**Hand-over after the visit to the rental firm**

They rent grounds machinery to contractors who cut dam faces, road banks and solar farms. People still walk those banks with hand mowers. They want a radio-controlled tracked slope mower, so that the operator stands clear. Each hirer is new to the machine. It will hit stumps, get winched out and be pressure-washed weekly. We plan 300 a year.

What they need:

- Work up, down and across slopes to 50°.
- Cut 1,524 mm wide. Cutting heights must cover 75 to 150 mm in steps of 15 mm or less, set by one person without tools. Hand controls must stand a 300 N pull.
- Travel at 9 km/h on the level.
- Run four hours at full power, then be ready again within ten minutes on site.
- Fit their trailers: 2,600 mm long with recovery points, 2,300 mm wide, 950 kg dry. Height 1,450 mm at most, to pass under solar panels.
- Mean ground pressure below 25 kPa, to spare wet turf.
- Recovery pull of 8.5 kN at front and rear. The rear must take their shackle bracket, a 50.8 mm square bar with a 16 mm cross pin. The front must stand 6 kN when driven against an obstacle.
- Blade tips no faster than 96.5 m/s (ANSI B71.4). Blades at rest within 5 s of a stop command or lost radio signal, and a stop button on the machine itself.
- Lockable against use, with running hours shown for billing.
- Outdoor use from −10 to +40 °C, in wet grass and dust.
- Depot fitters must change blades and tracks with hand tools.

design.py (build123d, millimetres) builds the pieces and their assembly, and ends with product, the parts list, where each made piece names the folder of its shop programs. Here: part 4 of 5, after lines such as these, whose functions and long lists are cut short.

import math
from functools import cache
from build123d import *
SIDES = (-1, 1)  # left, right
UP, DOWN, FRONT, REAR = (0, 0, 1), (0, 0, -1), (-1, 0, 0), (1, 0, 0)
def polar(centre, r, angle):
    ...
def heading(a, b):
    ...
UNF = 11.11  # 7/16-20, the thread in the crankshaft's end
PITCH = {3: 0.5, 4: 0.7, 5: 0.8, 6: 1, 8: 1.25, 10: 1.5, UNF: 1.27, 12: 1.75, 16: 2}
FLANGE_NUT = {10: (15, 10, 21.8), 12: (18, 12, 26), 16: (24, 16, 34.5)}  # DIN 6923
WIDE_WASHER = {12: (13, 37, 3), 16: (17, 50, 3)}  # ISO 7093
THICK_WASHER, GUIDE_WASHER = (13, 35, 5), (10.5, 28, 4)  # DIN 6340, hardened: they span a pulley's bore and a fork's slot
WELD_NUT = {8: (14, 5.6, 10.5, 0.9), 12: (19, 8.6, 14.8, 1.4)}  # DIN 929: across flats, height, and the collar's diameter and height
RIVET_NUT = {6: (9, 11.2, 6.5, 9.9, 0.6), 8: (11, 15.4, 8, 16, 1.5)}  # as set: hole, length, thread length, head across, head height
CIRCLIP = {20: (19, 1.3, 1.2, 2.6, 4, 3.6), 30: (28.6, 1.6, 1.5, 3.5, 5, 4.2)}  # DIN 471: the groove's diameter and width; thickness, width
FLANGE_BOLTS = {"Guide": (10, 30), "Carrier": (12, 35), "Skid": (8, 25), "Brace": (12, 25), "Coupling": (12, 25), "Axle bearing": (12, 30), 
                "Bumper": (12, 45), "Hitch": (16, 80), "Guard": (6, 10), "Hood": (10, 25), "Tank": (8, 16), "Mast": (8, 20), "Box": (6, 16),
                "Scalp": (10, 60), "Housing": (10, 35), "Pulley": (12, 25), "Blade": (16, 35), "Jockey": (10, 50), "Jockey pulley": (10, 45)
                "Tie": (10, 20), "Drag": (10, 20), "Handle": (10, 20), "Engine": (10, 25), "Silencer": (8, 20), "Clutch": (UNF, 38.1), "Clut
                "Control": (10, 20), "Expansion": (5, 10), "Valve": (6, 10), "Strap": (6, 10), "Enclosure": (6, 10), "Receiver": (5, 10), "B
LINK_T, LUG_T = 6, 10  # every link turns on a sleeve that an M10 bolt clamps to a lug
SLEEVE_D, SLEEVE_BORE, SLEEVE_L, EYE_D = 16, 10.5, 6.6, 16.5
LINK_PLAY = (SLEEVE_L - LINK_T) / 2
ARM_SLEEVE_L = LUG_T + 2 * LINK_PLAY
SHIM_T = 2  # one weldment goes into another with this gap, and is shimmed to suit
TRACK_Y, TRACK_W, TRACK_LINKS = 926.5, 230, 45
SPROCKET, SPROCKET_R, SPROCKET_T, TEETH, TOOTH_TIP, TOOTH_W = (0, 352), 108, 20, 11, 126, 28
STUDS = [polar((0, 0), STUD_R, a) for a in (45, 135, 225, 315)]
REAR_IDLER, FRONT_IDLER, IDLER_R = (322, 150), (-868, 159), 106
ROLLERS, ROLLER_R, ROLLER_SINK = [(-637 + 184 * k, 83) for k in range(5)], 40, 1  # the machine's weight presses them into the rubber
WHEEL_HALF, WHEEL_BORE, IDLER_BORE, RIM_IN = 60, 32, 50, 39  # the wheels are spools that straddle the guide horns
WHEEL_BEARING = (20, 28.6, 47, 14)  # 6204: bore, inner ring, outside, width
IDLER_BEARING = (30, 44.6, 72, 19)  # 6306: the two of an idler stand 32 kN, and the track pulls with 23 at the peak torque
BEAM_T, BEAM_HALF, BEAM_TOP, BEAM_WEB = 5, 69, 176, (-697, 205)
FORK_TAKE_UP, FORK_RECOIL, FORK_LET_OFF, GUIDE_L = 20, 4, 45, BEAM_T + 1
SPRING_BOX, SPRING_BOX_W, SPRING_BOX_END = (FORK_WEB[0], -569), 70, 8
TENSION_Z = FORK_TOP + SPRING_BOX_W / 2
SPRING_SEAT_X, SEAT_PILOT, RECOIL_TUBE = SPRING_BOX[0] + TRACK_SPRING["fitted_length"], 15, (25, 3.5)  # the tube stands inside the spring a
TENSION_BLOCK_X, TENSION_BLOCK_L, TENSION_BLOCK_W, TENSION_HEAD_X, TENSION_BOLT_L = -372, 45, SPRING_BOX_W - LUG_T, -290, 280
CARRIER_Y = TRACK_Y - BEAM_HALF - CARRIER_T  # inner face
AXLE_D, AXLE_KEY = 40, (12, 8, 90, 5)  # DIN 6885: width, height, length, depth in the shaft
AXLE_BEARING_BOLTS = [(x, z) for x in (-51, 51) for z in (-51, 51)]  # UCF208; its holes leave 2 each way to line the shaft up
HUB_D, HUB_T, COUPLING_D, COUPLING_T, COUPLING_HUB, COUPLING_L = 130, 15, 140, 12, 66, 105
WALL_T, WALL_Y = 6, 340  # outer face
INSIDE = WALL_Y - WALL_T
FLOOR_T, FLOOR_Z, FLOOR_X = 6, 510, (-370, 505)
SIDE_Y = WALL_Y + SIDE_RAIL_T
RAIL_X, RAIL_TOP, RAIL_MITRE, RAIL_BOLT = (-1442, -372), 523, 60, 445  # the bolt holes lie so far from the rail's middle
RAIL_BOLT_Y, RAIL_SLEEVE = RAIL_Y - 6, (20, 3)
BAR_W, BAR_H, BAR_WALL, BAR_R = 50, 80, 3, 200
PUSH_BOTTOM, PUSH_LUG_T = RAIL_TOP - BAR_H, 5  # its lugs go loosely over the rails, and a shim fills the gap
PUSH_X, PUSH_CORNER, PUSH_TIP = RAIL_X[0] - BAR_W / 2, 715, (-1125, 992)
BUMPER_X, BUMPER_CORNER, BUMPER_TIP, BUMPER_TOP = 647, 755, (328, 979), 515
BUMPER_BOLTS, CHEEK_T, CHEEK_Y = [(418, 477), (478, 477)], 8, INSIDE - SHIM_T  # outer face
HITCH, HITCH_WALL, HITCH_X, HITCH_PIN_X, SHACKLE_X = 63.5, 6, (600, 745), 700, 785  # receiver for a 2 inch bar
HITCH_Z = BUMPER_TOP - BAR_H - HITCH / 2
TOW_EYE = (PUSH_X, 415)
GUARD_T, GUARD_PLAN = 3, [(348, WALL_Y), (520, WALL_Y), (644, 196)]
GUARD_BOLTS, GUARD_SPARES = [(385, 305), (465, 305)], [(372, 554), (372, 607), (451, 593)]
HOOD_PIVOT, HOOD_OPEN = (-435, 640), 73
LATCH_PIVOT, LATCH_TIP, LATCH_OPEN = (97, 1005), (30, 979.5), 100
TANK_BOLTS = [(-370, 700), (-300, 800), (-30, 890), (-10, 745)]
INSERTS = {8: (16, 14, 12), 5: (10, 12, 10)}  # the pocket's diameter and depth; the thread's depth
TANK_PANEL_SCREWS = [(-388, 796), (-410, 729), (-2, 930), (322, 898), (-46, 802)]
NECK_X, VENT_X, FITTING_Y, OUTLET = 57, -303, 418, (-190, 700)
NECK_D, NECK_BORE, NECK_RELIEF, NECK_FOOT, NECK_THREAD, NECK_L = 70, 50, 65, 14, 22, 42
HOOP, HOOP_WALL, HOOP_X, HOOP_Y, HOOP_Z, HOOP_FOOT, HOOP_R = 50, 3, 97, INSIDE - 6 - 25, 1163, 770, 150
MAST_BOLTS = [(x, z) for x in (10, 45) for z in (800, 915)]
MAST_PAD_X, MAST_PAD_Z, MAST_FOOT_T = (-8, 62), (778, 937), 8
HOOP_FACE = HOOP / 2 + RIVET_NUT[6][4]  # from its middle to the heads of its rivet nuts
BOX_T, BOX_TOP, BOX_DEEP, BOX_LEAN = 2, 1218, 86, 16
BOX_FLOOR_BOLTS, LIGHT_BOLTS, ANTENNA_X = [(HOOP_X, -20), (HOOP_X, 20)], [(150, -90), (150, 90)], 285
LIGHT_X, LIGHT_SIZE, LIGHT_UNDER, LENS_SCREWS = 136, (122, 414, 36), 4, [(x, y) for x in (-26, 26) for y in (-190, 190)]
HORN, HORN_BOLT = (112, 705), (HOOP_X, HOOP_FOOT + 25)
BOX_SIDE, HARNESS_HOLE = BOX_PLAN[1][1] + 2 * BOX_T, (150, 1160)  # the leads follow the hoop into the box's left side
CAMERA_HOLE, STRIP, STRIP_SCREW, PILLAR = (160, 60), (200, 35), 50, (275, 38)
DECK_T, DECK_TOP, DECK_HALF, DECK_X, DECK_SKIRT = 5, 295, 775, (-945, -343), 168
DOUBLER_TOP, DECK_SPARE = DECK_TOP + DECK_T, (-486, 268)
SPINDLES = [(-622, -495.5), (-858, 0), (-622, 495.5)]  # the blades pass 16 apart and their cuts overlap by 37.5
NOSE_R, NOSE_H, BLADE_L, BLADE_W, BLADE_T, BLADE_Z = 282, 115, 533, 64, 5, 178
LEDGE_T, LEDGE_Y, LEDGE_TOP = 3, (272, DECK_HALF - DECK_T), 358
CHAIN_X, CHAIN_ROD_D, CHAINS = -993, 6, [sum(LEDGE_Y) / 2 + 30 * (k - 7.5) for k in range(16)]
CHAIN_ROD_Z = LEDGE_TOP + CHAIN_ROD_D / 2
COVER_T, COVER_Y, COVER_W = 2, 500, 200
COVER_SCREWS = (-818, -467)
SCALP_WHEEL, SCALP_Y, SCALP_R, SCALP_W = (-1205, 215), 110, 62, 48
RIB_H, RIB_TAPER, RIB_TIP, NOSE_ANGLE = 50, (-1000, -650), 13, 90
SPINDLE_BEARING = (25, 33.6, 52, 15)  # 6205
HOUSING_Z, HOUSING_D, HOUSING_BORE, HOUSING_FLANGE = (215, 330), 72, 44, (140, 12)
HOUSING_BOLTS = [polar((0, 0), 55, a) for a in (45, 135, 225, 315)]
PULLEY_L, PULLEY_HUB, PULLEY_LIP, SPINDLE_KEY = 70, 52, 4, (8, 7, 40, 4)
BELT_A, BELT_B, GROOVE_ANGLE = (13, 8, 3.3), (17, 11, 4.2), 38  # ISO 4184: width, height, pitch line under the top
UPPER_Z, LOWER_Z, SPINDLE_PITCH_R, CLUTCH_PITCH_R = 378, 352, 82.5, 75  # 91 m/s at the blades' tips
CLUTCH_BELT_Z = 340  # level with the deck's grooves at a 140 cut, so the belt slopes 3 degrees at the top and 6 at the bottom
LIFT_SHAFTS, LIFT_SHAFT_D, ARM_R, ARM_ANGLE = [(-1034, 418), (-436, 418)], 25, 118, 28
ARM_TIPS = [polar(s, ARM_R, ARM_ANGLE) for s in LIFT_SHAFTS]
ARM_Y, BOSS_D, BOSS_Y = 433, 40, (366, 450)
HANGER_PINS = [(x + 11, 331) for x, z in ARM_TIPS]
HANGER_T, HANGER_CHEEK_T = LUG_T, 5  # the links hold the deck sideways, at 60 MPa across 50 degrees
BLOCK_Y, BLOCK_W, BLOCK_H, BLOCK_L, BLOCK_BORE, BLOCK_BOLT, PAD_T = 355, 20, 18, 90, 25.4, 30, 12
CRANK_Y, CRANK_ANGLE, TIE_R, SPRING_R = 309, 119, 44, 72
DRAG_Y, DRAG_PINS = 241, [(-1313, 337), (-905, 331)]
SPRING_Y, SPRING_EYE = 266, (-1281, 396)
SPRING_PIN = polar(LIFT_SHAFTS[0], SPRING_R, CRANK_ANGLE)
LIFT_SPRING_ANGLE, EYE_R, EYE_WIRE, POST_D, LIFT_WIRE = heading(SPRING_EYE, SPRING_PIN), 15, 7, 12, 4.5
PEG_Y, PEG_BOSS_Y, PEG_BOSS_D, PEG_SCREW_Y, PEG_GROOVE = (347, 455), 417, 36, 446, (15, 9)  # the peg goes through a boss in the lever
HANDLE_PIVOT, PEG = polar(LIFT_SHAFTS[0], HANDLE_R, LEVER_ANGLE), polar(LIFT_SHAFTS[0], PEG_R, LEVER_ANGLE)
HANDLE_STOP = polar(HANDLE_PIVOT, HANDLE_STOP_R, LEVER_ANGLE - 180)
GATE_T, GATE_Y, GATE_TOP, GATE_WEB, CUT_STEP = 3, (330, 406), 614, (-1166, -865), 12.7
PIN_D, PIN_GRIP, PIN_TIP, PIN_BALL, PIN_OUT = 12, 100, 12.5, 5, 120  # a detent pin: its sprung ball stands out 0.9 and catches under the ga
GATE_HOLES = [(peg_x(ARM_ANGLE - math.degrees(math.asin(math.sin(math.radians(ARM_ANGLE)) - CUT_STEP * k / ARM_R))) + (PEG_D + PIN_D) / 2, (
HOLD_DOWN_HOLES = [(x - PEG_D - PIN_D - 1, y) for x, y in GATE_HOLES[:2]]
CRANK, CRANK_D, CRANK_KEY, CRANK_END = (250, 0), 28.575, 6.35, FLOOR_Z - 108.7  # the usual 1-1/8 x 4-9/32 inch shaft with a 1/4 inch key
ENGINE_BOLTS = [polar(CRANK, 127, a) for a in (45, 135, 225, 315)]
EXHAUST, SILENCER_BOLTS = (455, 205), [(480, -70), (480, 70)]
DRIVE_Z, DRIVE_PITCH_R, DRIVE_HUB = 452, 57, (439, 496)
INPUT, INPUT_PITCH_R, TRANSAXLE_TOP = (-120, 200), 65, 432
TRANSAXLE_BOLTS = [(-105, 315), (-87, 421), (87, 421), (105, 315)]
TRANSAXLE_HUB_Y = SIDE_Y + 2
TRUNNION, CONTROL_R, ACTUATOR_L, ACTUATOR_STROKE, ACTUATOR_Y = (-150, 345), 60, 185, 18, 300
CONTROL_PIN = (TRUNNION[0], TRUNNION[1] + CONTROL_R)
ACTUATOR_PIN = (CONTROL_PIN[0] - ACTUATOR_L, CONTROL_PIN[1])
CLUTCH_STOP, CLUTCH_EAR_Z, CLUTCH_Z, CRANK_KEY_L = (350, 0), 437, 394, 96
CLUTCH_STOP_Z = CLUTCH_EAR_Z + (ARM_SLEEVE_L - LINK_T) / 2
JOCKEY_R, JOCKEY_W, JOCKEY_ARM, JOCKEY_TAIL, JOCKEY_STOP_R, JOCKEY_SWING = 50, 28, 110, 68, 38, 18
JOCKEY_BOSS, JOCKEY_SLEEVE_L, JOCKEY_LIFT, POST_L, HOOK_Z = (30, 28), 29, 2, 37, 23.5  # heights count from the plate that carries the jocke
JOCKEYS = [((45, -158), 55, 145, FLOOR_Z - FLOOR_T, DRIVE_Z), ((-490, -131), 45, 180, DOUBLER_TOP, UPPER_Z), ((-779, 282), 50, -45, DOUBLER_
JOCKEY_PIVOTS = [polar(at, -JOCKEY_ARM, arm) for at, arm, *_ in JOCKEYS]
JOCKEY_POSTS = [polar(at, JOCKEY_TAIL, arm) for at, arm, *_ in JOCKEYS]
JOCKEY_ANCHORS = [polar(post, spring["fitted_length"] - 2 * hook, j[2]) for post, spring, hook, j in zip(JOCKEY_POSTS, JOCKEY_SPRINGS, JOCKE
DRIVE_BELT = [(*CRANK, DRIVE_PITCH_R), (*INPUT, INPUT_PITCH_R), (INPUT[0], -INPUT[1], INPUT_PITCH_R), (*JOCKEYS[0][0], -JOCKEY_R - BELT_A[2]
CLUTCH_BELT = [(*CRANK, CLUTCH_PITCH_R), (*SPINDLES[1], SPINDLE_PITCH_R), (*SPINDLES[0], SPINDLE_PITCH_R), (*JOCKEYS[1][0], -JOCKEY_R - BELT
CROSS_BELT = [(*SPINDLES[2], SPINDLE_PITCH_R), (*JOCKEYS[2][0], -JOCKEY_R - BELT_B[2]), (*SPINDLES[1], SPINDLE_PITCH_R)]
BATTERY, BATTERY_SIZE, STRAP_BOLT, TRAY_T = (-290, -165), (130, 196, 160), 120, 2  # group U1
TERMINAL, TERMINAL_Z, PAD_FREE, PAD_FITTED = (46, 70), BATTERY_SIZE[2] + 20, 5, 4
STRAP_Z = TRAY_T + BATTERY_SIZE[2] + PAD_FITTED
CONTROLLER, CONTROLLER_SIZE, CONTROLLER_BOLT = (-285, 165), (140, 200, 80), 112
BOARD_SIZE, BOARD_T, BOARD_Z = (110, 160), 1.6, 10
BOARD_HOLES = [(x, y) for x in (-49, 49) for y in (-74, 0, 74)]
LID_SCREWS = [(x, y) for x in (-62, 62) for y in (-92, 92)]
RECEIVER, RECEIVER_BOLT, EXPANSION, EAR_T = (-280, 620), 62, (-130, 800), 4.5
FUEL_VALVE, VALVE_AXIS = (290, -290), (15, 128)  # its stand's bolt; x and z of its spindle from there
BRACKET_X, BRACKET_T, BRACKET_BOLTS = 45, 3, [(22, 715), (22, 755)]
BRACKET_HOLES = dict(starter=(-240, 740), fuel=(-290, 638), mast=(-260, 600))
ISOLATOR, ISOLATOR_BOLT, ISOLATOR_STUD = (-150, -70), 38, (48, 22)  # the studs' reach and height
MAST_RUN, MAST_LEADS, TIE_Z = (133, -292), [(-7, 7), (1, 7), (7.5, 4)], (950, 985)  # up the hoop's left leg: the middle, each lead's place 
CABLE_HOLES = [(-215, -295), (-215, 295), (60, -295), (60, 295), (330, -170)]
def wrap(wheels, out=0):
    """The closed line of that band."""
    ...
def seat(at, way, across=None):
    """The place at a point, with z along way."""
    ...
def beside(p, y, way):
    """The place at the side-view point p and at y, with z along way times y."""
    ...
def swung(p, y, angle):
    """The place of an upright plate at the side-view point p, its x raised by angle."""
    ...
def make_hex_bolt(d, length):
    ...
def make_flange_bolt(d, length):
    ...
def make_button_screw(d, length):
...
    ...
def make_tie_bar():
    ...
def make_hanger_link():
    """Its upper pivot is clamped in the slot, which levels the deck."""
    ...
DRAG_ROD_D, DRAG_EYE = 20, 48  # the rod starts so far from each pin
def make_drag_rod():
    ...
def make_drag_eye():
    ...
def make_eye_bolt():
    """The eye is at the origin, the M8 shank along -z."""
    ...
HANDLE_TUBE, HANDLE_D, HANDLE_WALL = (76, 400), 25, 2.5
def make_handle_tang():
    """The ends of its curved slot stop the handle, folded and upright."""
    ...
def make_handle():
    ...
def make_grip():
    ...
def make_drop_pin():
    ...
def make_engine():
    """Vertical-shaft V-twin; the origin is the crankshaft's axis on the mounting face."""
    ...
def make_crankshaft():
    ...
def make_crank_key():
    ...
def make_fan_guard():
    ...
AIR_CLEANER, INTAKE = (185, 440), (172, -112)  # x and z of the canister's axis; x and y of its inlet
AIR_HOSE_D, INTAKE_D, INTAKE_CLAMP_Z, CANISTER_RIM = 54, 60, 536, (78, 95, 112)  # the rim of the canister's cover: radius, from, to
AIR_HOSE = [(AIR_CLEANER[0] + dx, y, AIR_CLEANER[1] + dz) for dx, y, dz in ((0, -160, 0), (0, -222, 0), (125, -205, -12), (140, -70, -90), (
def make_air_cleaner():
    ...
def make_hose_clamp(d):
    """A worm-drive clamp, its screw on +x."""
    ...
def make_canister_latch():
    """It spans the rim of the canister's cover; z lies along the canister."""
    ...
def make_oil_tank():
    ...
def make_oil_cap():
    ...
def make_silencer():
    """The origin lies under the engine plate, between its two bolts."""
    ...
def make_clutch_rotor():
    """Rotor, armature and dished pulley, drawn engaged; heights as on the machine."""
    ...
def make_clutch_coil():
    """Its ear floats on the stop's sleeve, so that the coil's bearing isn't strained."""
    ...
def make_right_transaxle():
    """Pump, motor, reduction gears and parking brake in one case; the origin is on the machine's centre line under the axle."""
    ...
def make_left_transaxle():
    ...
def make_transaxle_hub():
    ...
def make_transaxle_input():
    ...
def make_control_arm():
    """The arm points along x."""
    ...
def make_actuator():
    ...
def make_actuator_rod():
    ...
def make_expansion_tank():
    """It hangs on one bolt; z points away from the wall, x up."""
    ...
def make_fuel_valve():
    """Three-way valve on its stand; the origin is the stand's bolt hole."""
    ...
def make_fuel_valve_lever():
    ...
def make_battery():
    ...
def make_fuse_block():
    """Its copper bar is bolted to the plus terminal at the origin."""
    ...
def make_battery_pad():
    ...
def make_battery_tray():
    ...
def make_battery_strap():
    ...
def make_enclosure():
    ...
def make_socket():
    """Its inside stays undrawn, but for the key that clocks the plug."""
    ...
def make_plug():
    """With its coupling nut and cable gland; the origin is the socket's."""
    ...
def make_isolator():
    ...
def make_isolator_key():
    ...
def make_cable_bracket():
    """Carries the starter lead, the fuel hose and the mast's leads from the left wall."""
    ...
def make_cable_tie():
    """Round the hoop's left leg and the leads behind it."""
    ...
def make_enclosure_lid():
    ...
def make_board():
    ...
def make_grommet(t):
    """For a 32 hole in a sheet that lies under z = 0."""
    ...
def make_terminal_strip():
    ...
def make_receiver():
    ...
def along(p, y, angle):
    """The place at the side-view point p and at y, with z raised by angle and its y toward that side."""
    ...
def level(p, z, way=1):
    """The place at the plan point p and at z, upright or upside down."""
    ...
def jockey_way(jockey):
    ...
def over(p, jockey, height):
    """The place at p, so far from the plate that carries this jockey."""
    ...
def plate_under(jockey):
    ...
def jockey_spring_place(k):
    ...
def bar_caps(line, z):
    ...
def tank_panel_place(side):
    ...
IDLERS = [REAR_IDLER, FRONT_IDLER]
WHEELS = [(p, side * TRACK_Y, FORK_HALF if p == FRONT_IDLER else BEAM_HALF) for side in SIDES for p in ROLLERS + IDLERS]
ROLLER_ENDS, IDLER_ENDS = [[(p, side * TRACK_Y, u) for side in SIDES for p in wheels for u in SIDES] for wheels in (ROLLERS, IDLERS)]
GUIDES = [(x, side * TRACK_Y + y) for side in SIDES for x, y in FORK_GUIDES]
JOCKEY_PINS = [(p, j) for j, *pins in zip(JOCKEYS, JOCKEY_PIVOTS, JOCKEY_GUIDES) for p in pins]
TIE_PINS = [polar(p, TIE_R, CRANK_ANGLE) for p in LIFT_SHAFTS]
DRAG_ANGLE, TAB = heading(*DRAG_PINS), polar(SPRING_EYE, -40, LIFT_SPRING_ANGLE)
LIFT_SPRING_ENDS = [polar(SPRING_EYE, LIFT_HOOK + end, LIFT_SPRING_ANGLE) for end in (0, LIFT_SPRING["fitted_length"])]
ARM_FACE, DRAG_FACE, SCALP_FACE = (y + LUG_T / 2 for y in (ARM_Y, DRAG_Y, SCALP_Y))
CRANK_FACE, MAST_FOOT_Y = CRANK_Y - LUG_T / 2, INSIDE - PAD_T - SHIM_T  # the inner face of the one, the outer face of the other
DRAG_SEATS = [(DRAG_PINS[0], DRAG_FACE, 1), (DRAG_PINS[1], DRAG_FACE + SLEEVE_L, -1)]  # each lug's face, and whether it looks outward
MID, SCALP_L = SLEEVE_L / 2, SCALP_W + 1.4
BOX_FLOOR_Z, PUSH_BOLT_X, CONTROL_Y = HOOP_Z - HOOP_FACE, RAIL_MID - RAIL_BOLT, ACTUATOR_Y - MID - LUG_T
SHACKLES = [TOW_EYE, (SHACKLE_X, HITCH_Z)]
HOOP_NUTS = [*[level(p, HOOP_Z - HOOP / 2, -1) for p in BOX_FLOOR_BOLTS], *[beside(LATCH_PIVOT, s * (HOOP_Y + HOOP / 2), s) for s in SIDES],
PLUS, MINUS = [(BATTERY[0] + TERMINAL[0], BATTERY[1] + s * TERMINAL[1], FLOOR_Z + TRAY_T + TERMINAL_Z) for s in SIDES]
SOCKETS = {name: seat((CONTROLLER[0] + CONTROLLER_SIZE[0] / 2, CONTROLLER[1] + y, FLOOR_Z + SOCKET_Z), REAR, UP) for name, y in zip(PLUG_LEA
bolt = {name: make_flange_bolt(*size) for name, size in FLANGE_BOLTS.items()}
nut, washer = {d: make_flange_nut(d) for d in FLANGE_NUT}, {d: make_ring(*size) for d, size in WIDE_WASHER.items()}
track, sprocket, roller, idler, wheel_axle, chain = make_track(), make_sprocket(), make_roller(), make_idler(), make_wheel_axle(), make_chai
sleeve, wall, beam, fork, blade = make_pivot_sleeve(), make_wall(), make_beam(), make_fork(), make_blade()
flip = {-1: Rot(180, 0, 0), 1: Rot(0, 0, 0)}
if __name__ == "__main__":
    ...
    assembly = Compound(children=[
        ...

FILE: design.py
        *[level(p, BEAM_TOP + GUIDE_L) * make_ring(*GUIDE_WASHER) for p in GUIDES],  # Guide washer
        *[level(p, BEAM_TOP + GUIDE_L + GUIDE_WASHER[2]) * bolt["Guide"] for p in GUIDES],  # Guide bolt
        *[level(p, BEAM_TOP - BEAM_T, -1) * make_nut(10) for p in GUIDES],  # Guide nut
        *[seat((SPRING_BOX[0], s * TRACK_Y, TENSION_Z), REAR) * make_track_spring() for s in SIDES],  # Track spring
        *[seat((SPRING_SEAT_X, s * TRACK_Y, TENSION_Z), FRONT) * make_spring_seat() for s in SIDES],  # Spring seat
        *[seat((TENSION_HEAD_X, s * TRACK_Y, TENSION_Z), REAR) * make_hex_bolt(16, TENSION_BOLT_L) for s in SIDES],  # Tension bolt
        *[seat((x, s * TRACK_Y, TENSION_Z), REAR) * make_nut(16) for s in SIDES for x in (TENSION_BLOCK_X + TENSION_BLOCK_L, SPRING_SEAT_X + 10)],  # Tension nut
        *[beside(p, s * TRACK_Y, 1) * roller for s in SIDES for p in ROLLERS],  # Roller
        *[beside(p, s * TRACK_Y, 1) * idler for s in SIDES for p in IDLERS],  # Idler
        *[beside(p, s * TRACK_Y, 1) * wheel_axle for s in SIDES for p in ROLLERS],  # Wheel axle
        *[beside(REAR_IDLER, s * TRACK_Y, 1) * make_idler_axle() for s in SIDES],  # Idler axle
        *[beside(FRONT_IDLER, s * TRACK_Y, 1) * make_fork_axle() for s in SIDES],  # Fork axle
        *[beside(p, y + u * WHEEL_HALF, -u) * make_inner_ring(WHEEL_BEARING) for p, y, u in ROLLER_ENDS],  # Wheel inner ring
        *[beside(p, y + u * WHEEL_HALF, -u) * make_outer_ring(WHEEL_BEARING) for p, y, u in ROLLER_ENDS],  # Wheel outer ring
        *[beside(p, y + u * WHEEL_HALF, u) * make_circlip(WHEEL_BEARING[0]) for p, y, u in ROLLER_ENDS],  # Wheel circlip
        *[beside(p, y + u * WHEEL_HALF, -u) * make_inner_ring(IDLER_BEARING) for p, y, u in IDLER_ENDS],  # Idler inner ring
        *[beside(p, y + u * WHEEL_HALF, -u) * make_outer_ring(IDLER_BEARING) for p, y, u in IDLER_ENDS],  # Idler outer ring
        *[beside(p, y + u * WHEEL_HALF, u) * make_circlip(IDLER_BEARING[0]) for p, y, u in IDLER_ENDS],  # Idler circlip
        *[beside(p, y + u * half, u) * washer[12] for p, y, half in WHEELS for u in SIDES],  # Wheel washer
        *[beside(p, y + u * (half + 3), u) * make_hex_bolt(12, 25) for p, y, half in WHEELS for u in SIDES],  # Wheel bolt
        *[Pos(0, s * TRACK_Y) * track for s in SIDES],  # Track

        *[swung(SPROCKET, s * TRACK_Y, 0) * sprocket for s in SIDES],  # Sprocket
        *[beside(SPROCKET, s * (TRACK_Y + SPROCKET_T / 2), s) * Pos(*p) * bolt["Sprocket"] for s in SIDES for p in STUDS],  # Sprocket bolt
        *[beside(SPROCKET, s * AXLE_Y[1], s) * make_hub() for s in SIDES],  # Hub
        *[beside(SPROCKET, s * AXLE_Y[0], s) * make_axle_shaft() for s in SIDES],  # Axle shaft
        *[beside(SPROCKET, s * AXLE_Y[0], s) * Pos(AXLE_D / 2 - AXLE_KEY[3], 0, AXLE_KEY_Z) * make_key(*AXLE_KEY[:3]) for s in SIDES],  # Axle key
        *[beside(SPROCKET, s * TRANSAXLE_HUB_Y, s) * make_coupling() for s in SIDES],  # Coupling
        *[beside(SPROCKET, s * (TRANSAXLE_HUB_Y + COUPLING_T), s) * Pos(*p) * bolt["Coupling"] for s in SIDES for p in STUDS],  # Coupling bolt
        *[beside(SPROCKET, s * CARRIER_Y, -s) * make_axle_bearing() for s in SIDES],  # Axle bearing
        *[beside(SPROCKET, s * CARRIER_Y, -s) * make_axle_bearing_ring() for s in SIDES],  # Axle bearing ring
        *[seat((-AXLE_D / 2 - 8, s * (CARRIER_Y - GRUB_Z), SPROCKET[1]), FRONT) * make_set_screw(8) for s in SIDES],  # Bearing set screw
        *[beside(SPROCKET, s * (CARRIER_Y - 16), -s) * Pos(*p) * bolt["Axle bearing"] for s in SIDES for p in AXLE_BEARING_BOLTS],  # Axle bearing bolt

        Pos(0, 0, RAIL_TOP - BAR_H / 2) * make_push_bar(),  # Push bar-1
        Pos(PUSH_X - BAR_W / 2, 0, RAIL_TOP - BAR_H / 2) * make_push_doubler(),  # Push doubler-1
        Pos(0, 0, BUMPER_TOP - BAR_H / 2) * make_bumper(),  # Bumper-1
        *[place * make_bar_cap() for place in bar_caps(PUSH_LINE, RAIL_TOP - BAR_H / 2) + bar_caps(BUMPER_LINE, BUMPER_TOP - BAR_H / 2)],  # Bar cap
        *[Pos(0, 0, z) * flip[s] * make_push_lug() for z in (RAIL_TOP + PUSH_LUG_T / 2, PUSH_BOTTOM - PUSH_LUG_T / 2) for s in SIDES],  # Push lug
        *[Pos(PUSH_BOLT_X, s * RAIL_BOLT_Y, PUSH_BOTTOM) * make_push_shim() for s in SIDES],  # Push shim
        *[Pos(PUSH_BOLT_X, s * RAIL_BOLT_Y, RAIL_TOP + PUSH_LUG_T) * bolt["Push bar"] for s in SIDES],  # Push bar bolt
        *[level((PUSH_BOLT_X, s * RAIL_BOLT_Y), PUSH_BOTTOM - PUSH_LUG_T, -1) * nut[12] for s in SIDES],  # Push bar nut
        swung(TOW_EYE, 0, 0) * make_tow_lug(),  # Tow lug-1
        *[swung(p, 0, 0) * make_shackle() for p in SHACKLES],  # Shackle
        *[beside(p, -28, -1) * make_shackle_pin() for p in SHACKLES],  # Shackle pin
        *[Pos(0, s * (CHEEK_Y - CHEEK_T / 2)) * make_cheek() for s in SIDES],  # Cheek
        *[Pos(0, s * (CHEEK_Y + SHIM_T / 2)) * make_cheek_shim() for s in SIDES],  # Cheek shim
        Pos(0, 0, BUMPER_TOP) * make_bumper_plate(),  # Bumper plate-1
        make_silencer_tray(),  # Silencer tray-1
        Pos(HITCH_PIN_X, 0, HITCH_Z) * make_hitch_tube(),  # Hitch tube-1
        Pos(HITCH_PIN_X, 0, HITCH_Z) * make_shackle_mount(),  # Shackle mount-1
        beside((HITCH_PIN_X, HITCH_Z), -HITCH / 2, -1) * bolt["Hitch"],  # Hitch bolt-1
        beside((HITCH_PIN_X, HITCH_Z), HITCH / 2, 1) * nut[16],  # Hitch nut-1
        *[beside(p, s * SIDE_Y, s) * washer[12] for s in SIDES for p in BUMPER_BOLTS],  # Bumper washer
        *[beside(p, s * (SIDE_Y + 3), s) * bolt["Bumper"] for s in SIDES for p in BUMPER_BOLTS],  # Bumper bolt
        *[beside(p, s * (CHEEK_Y - CHEEK_T), -s) * make_weld_nut(12) for s in SIDES for p in BUMPER_BOLTS],  # Bumper nut
        make_guard(),  # Guard-1
        *[Pos(x, s * y, FLOOR_Z + GUARD_T) * bolt["Guard"] for s in SIDES for x, y in GUARD_BOLTS],  # Guard bolt

        make_hood(),  # Hood-1
        *[Pos(0, s * ACTUATOR_Y) * make_hood_lug() for s in SIDES],  # Hood lug
        *[beside(HOOD_PIVOT, s * (ACTUATOR_Y + MID), -s) * sleeve for s in SIDES],  # Hood sleeve
        *[beside(HOOD_PIVOT, s * (ACTUATOR_Y - MID), -s) * bolt["Hood"] for s in SIDES],  # Hood bolt
        *[beside(LATCH_PIVOT, s * (HOOP_Y + HOOP_FACE), s) * make_latch_mount() for s in SIDES],  # Latch mount
        *[beside(LATCH_PIVOT, s * (HOOP_Y + HOOP_FACE), s) * Rot(0, 0, -s * LATCH_ANGLE) * make_latch_lever() for s in SIDES],  # Latch lever
        make_left_tank(),  # Left tank-1
        make_right_tank(),  # Right tank-1
        *[beside(p, s * WALL_Y, -s) * make_insert(8) for s in SIDES for p in TANK_BOLTS],  # Tank insert
        *[beside(p, s * INSIDE, -s) * bolt["Tank"] for s in SIDES for p in TANK_BOLTS],  # Tank bolt
        *[tank_panel_place(s) * make_tank_panel() for s in SIDES],  # Tank panel
        *[tank_face(p, s) * make_insert(5) for s in SIDES for p in TANK_PANEL_SCREWS],  # Panel insert
        *[tank_face(p, s, 2) * make_button_screw(5, 10) for s in SIDES for p in TANK_PANEL_SCREWS],  # Panel screw
        *[tank_top(5, NECK_X, s) * make_neck() for s in SIDES],  # Neck
        *[tank_top(5, NECK_X, s) * Pos(0, 0, NECK_L) * make_fuel_cap() for s in SIDES],  # Fuel cap
        *[tank_top(3, VENT_X, s) * make_vent_valve() for s in SIDES],  # Vent valve
        *[beside(OUTLET, s * WALL_Y, -s) * make_fuel_outlet() for s in SIDES],  # Fuel outlet

        Pos(HOOP_X, 0) * make_hoop(),  # Hoop-1
        *[Pos(0, s * (MAST_FOOT_Y - MAST_FOOT_T / 2)) * make_mast_foot() for s in SIDES],  # Mast foot
        *[Pos(0, s * (MAST_FOOT_Y + SHIM_T / 2)) * make_mast_shim() for s in SIDES],  # Mast shim
        *[beside(p, s * (MAST_FOOT_Y - MAST_FOOT_T), -s) * bolt["Mast"] for s in SIDES for p in MAST_BOLTS],  # Mast bolt
        *[place * make_rivet_nut(6) for place in HOOP_NUTS],  # Hoop nut
        *[Pos(0, 0, z) * make_cable_tie() for z in TIE_Z],  # Cable tie
        make_control_box(),  # Control box-1
        Pos(0, 0, BOX_FLOOR_Z) * make_box_floor(),  # Box floor-1
        *[place * make_grommet(BOX_T) for place in (level(CAMERA_HOLE, BOX_FLOOR_Z), beside(HARNESS_HOLE, -BOX_SIDE, -1))],  # Box grommet
        level(STRIP, BOX_FLOOR_Z) * make_terminal_strip(),  # Terminal strip-1
        *[level(STRIP, BOX_FLOOR_Z + 4) * Pos(0, s * STRIP_SCREW) * make_button_screw(4, 12) for s in SIDES],  # Strip screw
        *[level(STRIP, BOX_FLOOR_Z - BOX_T, -1) * Pos(0, -s * STRIP_SCREW) * make_lock_nut(4) for s in SIDES],  # Strip nut
        level(PILLAR, BOX_FLOOR_Z) * make_box_pillar(),  # Box pillar-1
        level(PILLAR, BOX_FLOOR_Z - BOX_T, -1) * bolt["Pillar"],  # Pillar bolt-1
        Pos(HOOP_X, 0, BOX_FLOOR_Z - BOX_T) * make_camera(),  # Camera-1
        *[level(p, BOX_FLOOR_Z - BOX_T - 2, -1) * bolt["Box"] for p in BOX_FLOOR_BOLTS],  # Box bolt
        Pos(ANTENNA_X, 0, BOX_TOP) * make_antenna(),  # Antenna-1
        Pos(ANTENNA_X, 0, BOX_TOP - BOX_T) * make_lamp_nut(),  # Antenna nut-1
        Pos(LIGHT_X, 0, BOX_TOP) * make_light_base(),  # Light base-1
        Pos(LIGHT_X, 0, BOX_TOP) * make_light_lens(),  # Light lens-1
        *[Pos(LIGHT_X, 0, BOX_TOP) * level(p, LIGHT_UNDER, -1) * make_button_screw(5, 12) for p in LENS_SCREWS],  # Lens screw
        *[level(p, BOX_TOP - BOX_T, -1) * bolt["Light"] for p in LIGHT_BOLTS],  # Light bolt
        swung(HORN_BOLT, HOOP_FACE - HOOP_Y, 0) * make_horn(),  # Horn-1
        beside(HORN_BOLT, HOOP_FACE - HOOP_Y + 2, 1) * bolt["Horn"],  # Horn bolt-1
        on_panel("stop") * make_stop_body(),  # Stop button body-1
        on_panel("stop") * make_stop_head(),  # Stop button head-1
        on_panel("stop") * make_stop_contacts(),  # Stop button contacts-1
        on_panel("run") * make_run_switch(),  # Run switch-1
        on_panel("meter") * make_hour_meter(),  # Hour meter-1
        *[on_panel(name) * make_lamp() for name in ("left_lamp", "right_lamp")],  # Lamp
        *[on_panel(name, -BOX_T) * make_lamp_nut() for name in ("left_lamp", "right_lamp")],  # Lamp nut

        make_deck(),  # Deck-1
        Pos(0, 0, DECK_TOP) * make_doubler(),  # Doubler-1
        level(SPINDLES[1], DECK_TOP - DECK_T) * Rot(0, 0, 180 - NOSE_ANGLE) * make_nose_wall(),  # Nose wall-1
        *[Pos(0, s * sum(LEDGE_Y) / 2) * make_ledge() for s in SIDES],  # Ledge
        *[swung(p, s * y, 0) * make_front_hanger() for s in SIDES for p, y in ((HANGER_PINS[0], ARM_Y), (DRAG_PINS[1], DRAG_Y + LUG_T + SLEEVE_L))],  # Front hanger
        *[swung(HANGER_PINS[1], s * ARM_Y, 0) * make_rear_hanger() for s in SIDES],  # Rear hanger
        *[swung(SCALP_WHEEL, s * SCALP_Y, 0) * make_scalp_lug() for s in SIDES],  # Scalp lug
        *[beside(SCALP_WHEEL, s * SCALP_FACE, s) * make_scalp_sleeve() for s in SIDES],  # Scalp sleeve
        *[beside(SCALP_WHEEL, s * (SCALP_FACE + SCALP_L / 2), s) * make_scalp_wheel() for s in SIDES],  # Scalp wheel
        *[beside(SCALP_WHEEL, s * (SCALP_FACE + SCALP_L), s) * bolt["Scalp"] for s in SIDES],  # Scalp bolt
        *[Pos(CHAIN_X, s * y, CHAIN_ROD_Z) * chain for s in SIDES for y in CHAINS],  # Chain
        *[beside((CHAIN_X, CHAIN_ROD_Z), s * CHAIN_ROD_Y[0], s) * make_chain_rod() for s in SIDES],  # Chain rod
        *[beside((CHAIN_X, CHAIN_ROD_Z), s * y, s * u) * make_lock_nut(CHAIN_ROD_D) for s in SIDES for y, u in ((LEDGE_Y[0], -1), (DECK_HALF, 1))],  # Chain rod nut
        *[level((x, s * COVER_Y), DECK_TOP - DECK_T, -1) * make_weld_nut(8) for s in SIDES for x in COVER_SCREWS],  # Cover nut
        *[Pos(0, s * COVER_Y) * make_belt_cover() for s in SIDES],  # Belt cover
        *[Pos(x, s * COVER_Y, DECK_TOP + COVER_T) * make_wing_screw() for s in SIDES for x in COVER_SCREWS],  # Wing screw
        *[level(p, DOUBLER_TOP) * make_spindle_housing() for p in SPINDLES],  # Spindle housing
        *[level(p, DOUBLER_TOP + HOUSING_FLANGE[1]) * Pos(*q) * bolt["Housing"] for p in SPINDLES for q in HOUSING_BOLTS],  # Housing bolt
        *[level(p, DECK_TOP - DECK_T, -1) * Pos(*q) * nut[10] for p in SPINDLES for q in HOUSING_BOLTS],  # Housing nut
        *[level(p, z) * make_inner_ring(SPINDLE_BEARING) for p in SPINDLES for z in (HOUSING_Z[0], HOUSING_Z[1] - SPINDLE_BEARING[3])],  # Spindle inner ring
        *[level(p, z) * make_outer_ring(SPINDLE_BEARING) for p in SPINDLES for z in (HOUSING_Z[0], HOUSING_Z[1] - SPINDLE_BEARING[3])],  # Spindle outer ring
        *[level(p, HOUSING_Z[0]) * make_spindle_shaft() for p in SPINDLES],  # Spindle shaft
        *[level(p, HOUSING_Z[0] + SPINDLE_BEARING[3]) * make_spindle_spacer() for p in SPINDLES],  # Spindle spacer
        *[level(p, SPINDLE_KEY_AT) * Pos(SPINDLE_BEARING[0] / 2 - SPINDLE_KEY[3], 0) * make_key(*SPINDLE_KEY[:3]) for p in SPINDLES],  # Spindle key
        level(SPINDLES[0], PULLEY_Z) * make_left_pulley(),  # Left pulley-1
        level(SPINDLES[1], PULLEY_Z) * make_centre_pulley(),  # Centre pulley-1
        level(SPINDLES[2], PULLEY_Z) * make_right_pulley(),  # Right pulley-1
        *[level(p, HOUSING_Z[1] + PULLEY_L) * make_ring(*THICK_WASHER) for p in SPINDLES],  # Pulley washer
        *[level(p, HOUSING_Z[1] + PULLEY_L + THICK_WASHER[2]) * bolt["Pulley"] for p in SPINDLES],  # Pulley bolt
        *[level(p, BLADE_Z) * Rot(0, 0, 90 * k) * blade for k, p in enumerate(SPINDLES)],  # Blade
        *[level(p, BLADE_Z, -1) * washer[16] for p in SPINDLES],  # Blade washer
        *[level(p, BLADE_Z - 3, -1) * bolt["Blade"] for p in SPINDLES],  # Blade bolt
        Pos(0, 0, DRIVE_Z) * make_belt(DRIVE_BELT, BELT_A),  # Drive belt-1
        Pos(0, 0, UPPER_Z) * make_belt(CLUTCH_BELT, BELT_B, UPPER_Z - CLUTCH_BELT_Z),  # Clutch belt-1
        Pos(0, 0, LOWER_Z) * make_belt(CROSS_BELT, BELT_B),  # Cross belt-1

        *[over(p, j, JOCKEY_LIFT) * Rot(0, 0, jockey_way(j) * j[1]) * make_jockey_arm() for p, j in zip(JOCKEY_PIVOTS, JOCKEYS)],  # Jockey arm
        *[over(p, j, (JOCKEY_SLEEVE_L - JOCKEY_BOSS[1]) / 2) * make_jockey_boss() for p, j in zip(JOCKEY_PIVOTS, JOCKEYS)],  # Jockey boss
        *[over(p, j, 0) * make_jockey_sleeve() for p, j in JOCKEY_PINS],  # Jockey sleeve
        *[over(p, j, JOCKEY_SLEEVE_L) * bolt["Jockey"] for p, j in JOCKEY_PINS],  # Jockey bolt
        *[over(p, j, -plate_under(j)) * Rot(180, 0, 0) * nut[10] for p, j in JOCKEY_PINS],  # Jockey nut
        *[over(j[0], j, JOCKEY_LIFT + LUG_T) * make_short_post() for j in JOCKEYS[::2]],  # Short post
        over(JOCKEYS[1][0], JOCKEYS[1], JOCKEY_LIFT + LUG_T) * make_tall_post(),  # Tall post-1
        *[over(p, j, JOCKEY_LIFT) * make_spring_post() for p, j in zip(JOCKEY_POSTS, JOCKEYS)],  # Spring post
        *[over(p, j, -plate_under(j)) * make_spring_pin() for p, j in zip(JOCKEY_ANCHORS, JOCKEYS)],  # Spring anchor
        *[jockey_spring_place(k) * make_jockey_spring() for k in (0, 2)],  # Jockey spring
        jockey_spring_place(1) * make_clutch_jockey_spring(),  # Clutch jockey spring-1
        *[level(j[0], j[4]) * make_jockey_pulley() for j in JOCKEYS],  # Jockey pulley
        *[level(j[0], j[4]) * make_jockey_hub() for j in JOCKEYS],  # Jockey hub
        *[over(j[0], j, abs(j[4] - j[3]) + JOCKEY_W / 2 + 1) * bolt["Jockey pulley"] for j in JOCKEYS],  # Jockey pulley bolt

        *[beside(p, 0, 1) * make_lift_shaft() for p in LIFT_SHAFTS],  # Lift shaft
        *[beside(p, s * BOSS_Y[0], s) * make_lift_boss() for p in LIFT_SHAFTS for s in SIDES],  # Lift boss
        *[swung(p, s * ARM_Y, 0) * make_lift_arm() for p, s in ((LIFT_SHAFTS[0], -1), (LIFT_SHAFTS[1], -1), (LIFT_SHAFTS[1], 1))],  # Lift arm
        swung(LIFT_SHAFTS[0], ARM_Y, 0) * make_lift_lever(),  # Lift lever-1
        beside(PEG, PEG_BOSS_Y, 1) * make_peg_boss(),  # Peg boss-1
        beside(PEG, PEG_Y[0], 1) * make_lever_peg(),  # Lever peg-1
        seat((PEG[0] - PEG_GROOVE[0] / 2 - 10, PEG_SCREW_Y, PEG[1]), FRONT) * make_set_screw(10),  # Peg set screw-1
        *[swung(p, s * CRANK_Y, CRANK_ANGLE) * make_lift_crank() for p in LIFT_SHAFTS for s in SIDES],  # Lift crank
        *[beside(SPRING_PIN, s * CRANK_FACE, -s) * make_spring_pin() for s in SIDES],  # Spring pin
        *[swung(p, s * BLOCK_Y, 0) * flip[u] * make_lift_bearing() for u in (1, -1) for s in SIDES for p in LIFT_SHAFTS],  # Lift bearing
        *[level((x + u * BLOCK_BOLT, s * BLOCK_Y), z - BLOCK_H, -1) * bolt["Lift bearing"] for s in SIDES for x, z in LIFT_SHAFTS for u in SIDES],  # Lift bearing bolt

        *[swung(TIE_PINS[0], s * (CRANK_FACE - MID), 0) * make_tie_bar() for s in SIDES],  # Tie bar
        *[beside(p, s * CRANK_FACE, -s) * sleeve for s in SIDES for p in TIE_PINS],  # Tie sleeve
        *[beside(p, s * (CRANK_FACE - SLEEVE_L), -s) * bolt["Tie"] for s in SIDES for p in TIE_PINS],  # Tie bolt
        *[swung(p, s * (ARM_FACE + ARM_SLEEVE_L / 2), heading(p, tip)) * make_hanger_link() for s in SIDES for p, tip in zip(HANGER_PINS, ARM_TIPS)],  # Hanger link
        *[beside(p, s * ARM_FACE, s) * make_arm_sleeve() for s in SIDES for p in HANGER_PINS],  # Hanger sleeve
        *[swung(p, s * (ARM_FACE + ARM_SLEEVE_L + HANGER_CHEEK_T / 2), 0) * make_hanger_cheek() for s in SIDES for p in HANGER_PINS],  # Hanger cheek
        *[beside(p, s * (ARM_FACE + ARM_SLEEVE_L + HANGER_CHEEK_T), s) * bolt["Hanger"] for s in SIDES for p in HANGER_PINS],  # Hanger bolt
        *[beside(p, s * (ARM_FACE + LINK_PLAY), -s) * make_arm_sleeve() for s in SIDES for p in ARM_TIPS],  # Arm sleeve
        *[beside(p, s * (ARM_FACE - LUG_T - LINK_PLAY), -s) * bolt["Arm"] for s in SIDES for p in ARM_TIPS],  # Arm bolt
        *[beside(p, s * (ARM_FACE + LINK_PLAY + HANGER_T), s) * nut[10] for s in SIDES for p in ARM_TIPS],  # Arm nut
        *[along(polar(DRAG_PINS[0], DRAG_EYE, DRAG_ANGLE), s * (DRAG_FACE + MID), DRAG_ANGLE) * make_drag_rod() for s in SIDES],  # Drag rod
        *[swung(p, s * (DRAG_FACE + MID), DRAG_ANGLE + 180 * k) * make_drag_eye() for s in SIDES for k, p in enumerate(DRAG_PINS)],  # Drag eye
        *[beside(p, s * y, s * u) * sleeve for s in SIDES for p, y, u in DRAG_SEATS],  # Drag sleeve
        *[beside(p, s * (y + u * SLEEVE_L), s * u) * bolt["Drag"] for s in SIDES for p, y, u in DRAG_SEATS],  # Drag bolt
        *[along(SPRING_EYE, s * SPRING_Y, LIFT_SPRING_ANGLE) * make_eye_bolt() for s in SIDES],  # Eye bolt
        *[along(polar(TAB, 3 * u, LIFT_SPRING_ANGLE), s * SPRING_Y, LIFT_SPRING_ANGLE + 90 - 90 * u) * make_nut(8) for u in SIDES for s in SIDES],  # Eye bolt nut
        *[along(LIFT_SPRING_ENDS[0], s * SPRING_Y, LIFT_SPRING_ANGLE) * make_lift_spring() for s in SIDES],  # Lift spring
        swung(HANDLE_PIVOT, ARM_FACE + MID, 0) * make_handle_tang(),  # Handle tang-1
        along(polar(HANDLE_PIVOT, HANDLE_TUBE[0], 0), ARM_FACE + MID, 0) * make_handle(),  # Handle-1
        along(polar(HANDLE_PIVOT, HANDLE_TUBE[1], 0), ARM_FACE + MID, 0) * make_grip(),  # Grip-1
        *[beside(p, ARM_FACE, 1) * sleeve for p in (HANDLE_PIVOT, HANDLE_STOP)],  # Handle sleeve
        *[beside(p, ARM_FACE + SLEEVE_L, 1) * bolt["Handle"] for p in (HANDLE_PIVOT, HANDLE_STOP)],  # Handle bolt
        level(GATE_HOLES[0], GATE_TOP) * make_drop_pin(),  # Drop pin-1
        level(HOLD_DOWN_HOLES[0], GATE_TOP) * make_drop_pin(),  # Hold-down pin-1

        level(CRANK, FLOOR_Z) * make_engine(),  # Engine-1
        level(CRANK, FLOOR_Z) * make_crankshaft(),  # Crankshaft-1
        level(CRANK, FLOOR_Z) * make_fan_guard(),  # Fan guard-1
        level(CRANK, FLOOR_Z) * make_air_cleaner(),  # Air cleaner-1
        level(CRANK, FLOOR_Z) * seat(AIR_HOSE[1], Vector(AIR_HOSE[2]) - Vector(AIR_HOSE[1])) * Pos(0, 0, 48) * make_hose_clamp(AIR_HOSE_D),  # Hose clamp-1
        level(CRANK, FLOOR_Z) * level(INTAKE, INTAKE_CLAMP_Z) * make_hose_clamp(INTAKE_D),  # Inlet clamp-1
        level(CRANK, FLOOR_Z) * beside(AIR_CLEANER, 0, 1) * Rot(0, 0, -45) * make_canister_latch(),  # Canister latch-1
        level(CRANK, FLOOR_Z) * make_oil_tank(),  # Oil tank-1
        level(CRANK, FLOOR_Z) * make_oil_cap(),  # Oil cap-1
        *[level(p, FLOOR_Z - FLOOR_T, -1) * bolt["Engine"] for p in ENGINE_BOLTS],  # Engine bolt
        Pos(SILENCER_BOLTS[0][0], 0, FLOOR_Z - FLOOR_T) * make_silencer(),  # Silencer-1
        *[level(p, FLOOR_Z) * bolt["Silencer"] for p in SILENCER_BOLTS],  # Silencer bolt
        level(CRANK, CLUTCH_Z) * Pos(CRANK_D / 2 - 3.5, 0) * make_crank_key(),  # Crank key-1
        level(CRANK, sum(DRIVE_HUB) / 2) * make_drive_pulley(),  # Drive pulley-1
        level(CRANK, 0) * make_clutch_rotor(),  # Clutch rotor-1
        level(CRANK, 0) * make_clutch_coil(),  # Clutch coil-1
        level(CRANK, CLUTCH_Z, -1) * make_ring(*THICK_WASHER),  # Clutch washer-1
        level(CRANK, CLUTCH_Z - THICK_WASHER[2], -1) * bolt["Clutch"],  # Clutch bolt-1
        level(CLUTCH_STOP, CLUTCH_STOP_Z, -1) * make_arm_sleeve(),  # Clutch sleeve-1
        level(CLUTCH_STOP, CLUTCH_STOP_Z - ARM_SLEEVE_L, -1) * bolt["Clutch stop"],  # Clutch stop bolt-1
        make_left_transaxle(),  # Left transaxle-1
        make_right_transaxle(),  # Right transaxle-1
        *[beside(p, s * WALL_Y, s) * bolt["Transaxle"] for s in SIDES for p in TRANSAXLE_BOLTS],  # Transaxle bolt
        beside(SPROCKET, -WALL_Y, -1) * make_transaxle_hub(),  # Left transaxle hub-1
        beside(SPROCKET, WALL_Y, 1) * make_transaxle_hub(),  # Right transaxle hub-1
        Pos(INPUT[0], -INPUT[1], TRANSAXLE_TOP) * make_transaxle_input(),  # Left transaxle input-1
        Pos(INPUT[0], INPUT[1], TRANSAXLE_TOP) * make_transaxle_input(),  # Right transaxle input-1
        beside(TRUNNION, -CONTROL_Y, -1) * Rot(0, 0, 90) * make_control_arm(),  # Left control arm-1
        beside(TRUNNION, CONTROL_Y, 1) * Rot(0, 0, -90) * make_control_arm(),  # Right control arm-1
        *[swung(ACTUATOR_PIN, s * ACTUATOR_Y, 0) * make_actuator() for s in SIDES],  # Actuator
        *[swung(ACTUATOR_PIN, s * ACTUATOR_Y, 0) * make_actuator_rod() for s in SIDES],  # Actuator rod
        *[beside(ACTUATOR_PIN, s * (ACTUATOR_Y + MID), -s) * sleeve for s in SIDES],  # Actuator sleeve
        *[beside(ACTUATOR_PIN, s * (ACTUATOR_Y - MID), -s) * bolt["Actuator"] for s in SIDES],  # Actuator bolt
        *[beside(CONTROL_PIN, s * (ACTUATOR_Y - MID), s) * sleeve for s in SIDES],  # Control sleeve
        *[beside(CONTROL_PIN, s * (ACTUATOR_Y + MID), s) * bolt["Control"] for s in SIDES],  # Control bolt
        *[beside(EXPANSION, s * INSIDE, -s) * Rot(0, 0, 90 * s) * make_expansion_tank() for s in SIDES],  # Expansion tank
        *[beside(EXPANSION, s * (INSIDE - EAR_T), -s) * bolt["Expansion"] for s in SIDES],  # Expansion bolt
        level(FUEL_VALVE, FLOOR_Z) * make_fuel_valve(),  # Fuel valve-1
        level(FUEL_VALVE, FLOOR_Z) * make_fuel_valve_lever(),  # Fuel valve lever-1
        level(FUEL_VALVE, FLOOR_Z + 3) * bolt["Valve"],  # Valve bolt-1
        level(BATTERY, FLOOR_Z) * make_battery_tray(),  # Battery tray-1
        level(BATTERY, FLOOR_Z + TRAY_T) * make_battery(),  # Battery-1
        Pos(PLUS) * make_fuse_block(),  # Fuse block-1
        Pos(PLUS) * Pos(0, 0, 3) * bolt["Terminal"],  # Terminal bolt-1
        level(BATTERY, FLOOR_Z + STRAP_Z - PAD_FITTED) * make_battery_pad(),  # Battery pad-1
        level(BATTERY, FLOOR_Z) * make_battery_strap(),  # Battery strap-1
        *[level(BATTERY, FLOOR_Z + 2) * Pos(0, s * STRAP_BOLT) * bolt["Strap"] for s in SIDES],  # Strap bolt
        level(ISOLATOR, FLOOR_Z) * make_isolator(),  # Isolator-1
        level(ISOLATOR, FLOOR_Z) * make_isolator_key(),  # Isolator key-1
        *[level(ISOLATOR, FLOOR_Z + 4) * Pos(s * ISOLATOR_BOLT, 0) * bolt["Isolator"] for s in SIDES],  # Isolator bolt
        level(CONTROLLER, FLOOR_Z) * make_enclosure(),  # Enclosure-1
        *[level(CONTROLLER, FLOOR_Z + 3) * Pos(0, s * CONTROLLER_BOLT) * bolt["Enclosure"] for s in SIDES],  # Enclosure bolt
        SOCKETS["Supply"] * make_socket(),  # Supply socket-1
        SOCKETS["Supply"] * make_plug(),  # Supply plug-1
        SOCKETS["Engine"] * make_socket(),  # Engine socket-1
        SOCKETS["Engine"] * make_plug(),  # Engine plug-1
        SOCKETS["Drive"] * make_socket(),  # Drive socket-1
        SOCKETS["Drive"] * make_plug(),  # Drive plug-1
        SOCKETS["Mast"] * make_socket(),  # Mast socket-1
        SOCKETS["Mast"] * make_plug(),  # Mast plug-1
        level(CONTROLLER, FLOOR_Z + BOARD_Z) * make_board(),  # Controller board-1
        *[level(CONTROLLER, FLOOR_Z + BOARD_Z + BOARD_T) * Pos(*p) * make_button_screw(3, 8) for p in BOARD_HOLES],  # Board screw
        level(CONTROLLER, FLOOR_Z + CONTROLLER_SIZE[2]) * make_enclosure_lid(),  # Enclosure lid-1
        *[level(CONTROLLER, FLOOR_Z + CONTROLLER_SIZE[2] + 4) * Pos(*p) * make_button_screw(4, 12) for p in LID_SCREWS],  # Lid screw
        *[level(p, FLOOR_Z) * make_grommet(FLOOR_T) for p in CABLE_HOLES],  # Grommet
        make_cable_bracket(),  # Cable bracket-1
        *[beside(p, BRACKET_T - INSIDE, 1) * bolt["Bracket"] for p in BRACKET_BOLTS],  # Bracket bolt
        *[seat((BRACKET_X, *p), REAR) * make_grommet(BRACKET_T) for p in BRACKET_HOLES.values()],  # Bracket grommet
        beside(RECEIVER, INSIDE, -1) * make_receiver(),  # Receiver-1
        *[beside(RECEIVER, INSIDE - EAR_T, -1) * Pos(s * RECEIVER_BOLT, 0) * bolt["Receiver"] for s in SIDES],  # Receiver bolt
    ])

    # ============================================================ Pieces
    RED, BLACK, ZINC, STEEL = "#dc2a1c paint", "#24262d paint", "zinc steel", "mild steel S235"

    def made(names, finish, material=STEEL):
        return {name: {"folder": name.lower().replace(" ", "_"), "material": material, "finish": finish} for name in names.split(", ")}

    def thread(male, d, start, end, pitch=None):
        return {"male": male, "d": d, "pitch": pitch or PITCH[d], "from": list(start), "to": list(end)}

    def bought(what, material, finish, grams, *threads):
        return {"bought": what, "material": material, "finish": finish, "grams": grams, **({"threads": list(threads)} if threads else {})}

    def alike(names, entry):
        return {name: entry for name in names.split(", ")}

    def flange_bolt(d, length, grade="8.8"):
        what = f"7/16-20 UNF x {length / 25.4:g} inch, grade 5" if d == UNF else f"M{d} x {length}, class {grade}, DIN 6921"
        return bought(f"hex flange bolt {what}, zinc plated, with locking patch", f"steel, class {grade}", ZINC, round(make_flange_bolt(d, length).volume * 0.0075, 1), thread(True, d, (0, 0, 0), (0, 0, -length)))

    def flange_nut(d):
        return bought(f"serrated flange nut M{d}, class 8, zinc plated, DIN 6923", "steel, class 8", ZINC, round(nut[d].volume * 0.00785, 1), thread(False, d, (0, 0, 0), (0, 0, FLANGE_NUT[d][1])))

    def wide_washer(d):
        return bought(f"large or penny washer ISO7093 M{d}, {WIDE_WASHER[d][1]} x {WIDE_WASHER[d][2]}, zinc steel", "steel", ZINC, round(washer[d].volume * 0.00785, 1))

    def v_belt(number, wheels, belt):
        return {**bought(f"aramid V-belt {number}, {belt[0]} x {belt[1]}", "rubber", "black rubber", round(wrap(wheels).length * belt[0] * belt[1] * 0.001)), "flexible": True}

    ENGINE = "petrol engine, air-cooled V-twin, 999 cc, 28.7 kW at 3600 rpm, vertical shaft 1-1/8 x 4-9/32 inch, 12 V starter and ignition, 20 A charging coil, fuel pump and filter, throttle servo"
    TRANSAXLE = "hydrostatic transaxle with 16 cc pump, hydraulic motor and reduction gears, 610 N m rated and 1000 N m peak, return-to-neutral spring, spring-applied 12 V parking brake"
    CLUTCH, ACTUATOR = "electric blade clutch and brake, 12 V 4 A, 305 N m", "electric linear servo actuator, back-drivable, 12 V 3 A, 200 N, 50 mm/s, stroke 36, with potentiometer"
    STOP, LAMP = "mushroom emergency stop switch, 22 mm hole, 2 NC, 10 A, IP67", "sealed LED status lamp 12 V, 12 mm hole"
    UCF, JOCKEY, LATCH = "four-bolt flange ball bearing, size 208, for a 40 mm shaft", "flat idler pulley 100 x 28 on a sealed ball bearing", "turn latch with a 3 N m friction pivot, M6 stud with locking patch"
    LIGHT, VALVE, BOX = "LED warning light bar 12 V 36 W, amber, IP67", "fuel tank selector valve with detents, left, off and right, for 6 mm hose", "die-cast enclosure 200 x 140 x 84, IP67, with four M20 entries"
    MASTER = "battery isolator switch with key and detents, off and on, 12 V 250 A, two M10 studs, IP67"
    transaxle = {s: bought(f"{TRANSAXLE}, {hand} hand", "aluminium A380", "#8d9096 paint", 23000, *[thread(False, 10, (x, s * INSIDE, z), (x, s * (INSIDE - 19), z)) for x, z in TRANSAXLE_BOLTS]) for s, hand in zip(SIDES, ("left", "right"))}

    pieces = {
        **made("Engine plate, Wall, Side rail, Forward rail, Rail sleeve, Trough, Front panel, Name plate, Gusset, Lift pad, Mast pad, Wall post, Drag lug, Drag stay, Spring tab", RED),
        **made("Gate, Gate cheek, Gate foot, Clutch stop, Battery tray, Guard, Hood, Hood lug", RED),
        **made("Deck, Doubler, Nose wall, Ledge, Front hanger, Rear hanger, Hanger cheek, Scalp lug, Belt cover", RED),
        **made("Cross tube, Carrier, Brace, Front brace plate, Rear brace plate, Brace cap, Brace shim, Skid plate, Beam, Tension foot, Tension block, Fork, Spring box, Spring box end, Hub", BLACK),
        **made("Carrier ledge, Beam doubler, Bulkhead, Rear bulkhead, Recoil tube, Push shim, Cheek shim, Mast shim, Peg boss", BLACK),
        **made("Push bar, Push doubler, Bumper, Bar cap, Push lug, Tow lug, Cheek, Bumper plate, Silencer tray, Hitch tube, Hoop, Mast foot, Control box, Box floor, Box pillar, Battery strap, Cable bracket", BLACK),
        **made("Lift shaft, Lift boss, Lift arm, Lift lever, Lift crank, Spring pin, Tie bar, Hanger link, Drag rod, Drag eye, Handle tang, Handle, Jockey arm, Jockey boss, Short post, Tall post, Spring post", BLACK),
        **made("Guide sleeve, Jockey sleeve, Spring seat, Scalp sleeve, Spindle spacer", ZINC, "free-cutting steel 11SMnPb30"),
        **alike("Arm sleeve, Hanger sleeve, Clutch sleeve", made("Arm sleeve", ZINC, "free-cutting steel 11SMnPb30")["Arm sleeve"]),
        **alike("Hood sleeve, Tie sleeve, Drag sleeve, Handle sleeve, Actuator sleeve, Control sleeve", made("Pivot sleeve", ZINC, "free-cutting steel 11SMnPb30")["Pivot sleeve"]),
        "Spring anchor": made("Spring pin", RED)["Spring pin"],
        **made("Chain rod", ZINC),
        **made("Axle shaft", BLACK, "steel C45"),
        **made("Wheel axle, Idler axle, Fork axle, Spindle shaft", "blackened steel", "steel C45"),
        **made("Lever peg", ZINC, "steel C45"),
        **made("Roller", BLACK, "steel C45"),
        **made("Idler, Coupling", BLACK, "ductile iron"),
        **made("Spindle housing, Left pulley, Centre pulley, Right pulley, Drive pulley", BLACK, "cast iron"),
        **made("Sprocket", BLACK, "wear steel 450 HB"),
        **made("Blade", BLACK, "steel C45"),
        **made("Track spring, Lift spring, Jockey spring, Clutch jockey spring", ZINC, "spring steel"),
        **made("Left tank, Right tank, Neck", "#363d50 plastic", "HDPE"),
        **made("Tank panel", "#39425a paint", "aluminium 5052-H32"),
        **made("Lift bearing", "black plastic", "acetal (POM)"),
        **made("Controller board", "green plastic", "FR4"),

        **{f"{name} bolt": flange_bolt(*size) for name, size in FLANGE_BOLTS.items()},
        "Carrier bolt": flange_bolt(*FLANGE_BOLTS["Carrier"], "10.9"),
        **alike("Housing nut, Jockey nut, Arm nut", flange_nut(10)),
        **alike("Earth nut, Push bar nut", flange_nut(12)),
        "Hitch nut": flange_nut(16),
        "Wheel bolt": bought("hex bolt M12 x 25, class 8.8, zinc plated, with locking patch", "steel, class 8.8", ZINC, 37, thread(True, 12, (0, 0, 0), (0, 0, -25))),
        **{name: bought(f"hex weld nut M{d}, DIN 929", "mild steel", finish, grams, thread(False, d, (0, 0, -WELD_NUT[d][3]), (0, 0, WELD_NUT[d][1])))
           for name, d, finish, grams in (("Cover nut", 8, RED, 6), ("Bumper nut", 12, BLACK, 15))},
        **{name: bought(f"blind rivet nut M{d}, as set, zinc steel", "steel", ZINC, grams, thread(False, d, (0, 0, RIVET_NUT[d][2] - RIVET_NUT[d][1]), (0, 0, -RIVET_NUT[d][1])))
           for name, d, grams in (("Hoop nut", 6, 3), ("Skid nut", 8, 6.5))},
        "Guide washer": bought("hardened thick washer 10.5 x 28 x 4, DIN 6340, zinc flake", "steel C45", ZINC, 17),
        **alike("Earth washer, Brace washer, Wheel washer, Bumper washer", wide_washer(12)),
        **alike("Pulley washer, Clutch washer", bought("hardened thick washer 13 x 35 x 5, DIN 6340", "steel C45", "blackened steel", 32)),
        "Blade washer": wide_washer(16),
        **{name: {"bought": what} for name, what in {
            "Name plate screw": "ISO7380 M5x12", "Name plate nut": "ISO7040 M5", "Strip nut": "ISO10511 M4", "Panel screw": "ISO7380 M5x10", "Board screw": "ISO7380 M3x8", "Lid screw": "ISO7380 M4x12", "Strip screw": "ISO7380 M4x12",
            "Tension bolt": f"ISO4017 M16x{TENSION_BOLT_L}", "Tension nut": "ISO4032 M16", "Guide nut": "ISO4032 M10", "Eye bolt nut": "ISO4032 M8", "Chain rod nut": "ISO7040 M6", "Peg set screw": "ISO4026 M8x10",
            "Bearing set screw": "ISO4026 M8x8"}.items()},
        **{f"{place} {ring} ring": bought(f"sealed deep-groove ball bearing {number}-2RS, {size[0]} x {size[2]} x {size[3]}", "bearing steel 100Cr6", "bright steel", grams)
           for place, number, size, masses in (("Wheel", 6204, WHEEL_BEARING, (32, 74)), ("Idler", 6306, IDLER_BEARING, (105, 245)), ("Spindle", 6205, SPINDLE_BEARING, (40, 88))) for ring, grams in zip(("inner", "outer"), masses)},
        **{name: bought(f"blind heat-set insert M{d}, knurled brass, {INSERTS[d][0] + 0.5} over the knurl, for polyethylene", "brass", "brass", grams, thread(False, d, (0, 0, 0), (0, 0, -INSERTS[d][2])))
           for name, d, grams in (("Tank insert", 8, 17), ("Panel insert", 5, 5.7))},
        **{name: {**bought(f"shaft circlip DIN 471 {d} x {CIRCLIP[d][2]}, groove {CIRCLIP[d][0]} x {CIRCLIP[d][1]}", "spring steel", "blackened steel", grams), "flexible": True}
           for name, d, grams in (("Wheel circlip", WHEEL_BEARING[0], 1.3), ("Idler circlip", IDLER_BEARING[0], 3.3))},
        "Axle key": bought("round-ended shaft key 12 x 8 x 90, steel C45", "steel C45", "bright steel", 66),
        "Spindle key": bought("round-ended shaft key 8 x 7 x 40, steel C45", "steel C45", "bright steel", 17),
        "Crank key": bought(f"square key 1/4 inch x {CRANK_KEY_L}, steel C45", "steel C45", "bright steel", 30),
        "Wing screw": bought("winged thumb bolt M8 x 16 with locking patch, zinc steel", "steel", ZINC, 24, thread(True, 8, (0, 0, 0), (0, 0, -16))),
        "Eye bolt": bought("long eye bolt M8 x 60, zinc steel", "steel", ZINC, 45, thread(True, 8, (0, 0, -20), (0, 0, -75))),
        **alike("Drop pin, Hold-down pin", bought(f"detent pin {PIN_D} x {PIN_GRIP} with ring, hardened and tempered, zinc plated", "alloy steel 42CrMo4", ZINC, 125)),
        "Chain": bought("link chain DIN5685-A 5 x 21, 9 links, 160 kg, zinc-plated", "mild steel", ZINC, 91),
        "Shackle": bought("bow shackle 16 mm with screw pin, 3.25 t", "steel C45", BLACK, 420, thread(False, 16, (0, 13, 0), (0, 28, 0))),
        "Shackle pin": bought("screw pin M16 for a bow shackle", "steel C45", BLACK, 130, thread(True, 16, (0, 0, -40), (0, 0, -56))),
        "Shackle mount": bought("shackle bracket for a 2 inch hitch receiver", "steel C45", BLACK, 2200),
        "Grommet": bought("open cable grommet, 32 hole in 6 plate", "rubber EPDM", "black rubber", 7),
        "Box grommet": bought("open cable grommet, 32 hole in 2 sheet", "rubber EPDM", "black rubber", 5),
        "Bracket grommet": bought("open cable grommet, 32 hole in 3 sheet", "rubber NBR", "black rubber", 5.5),
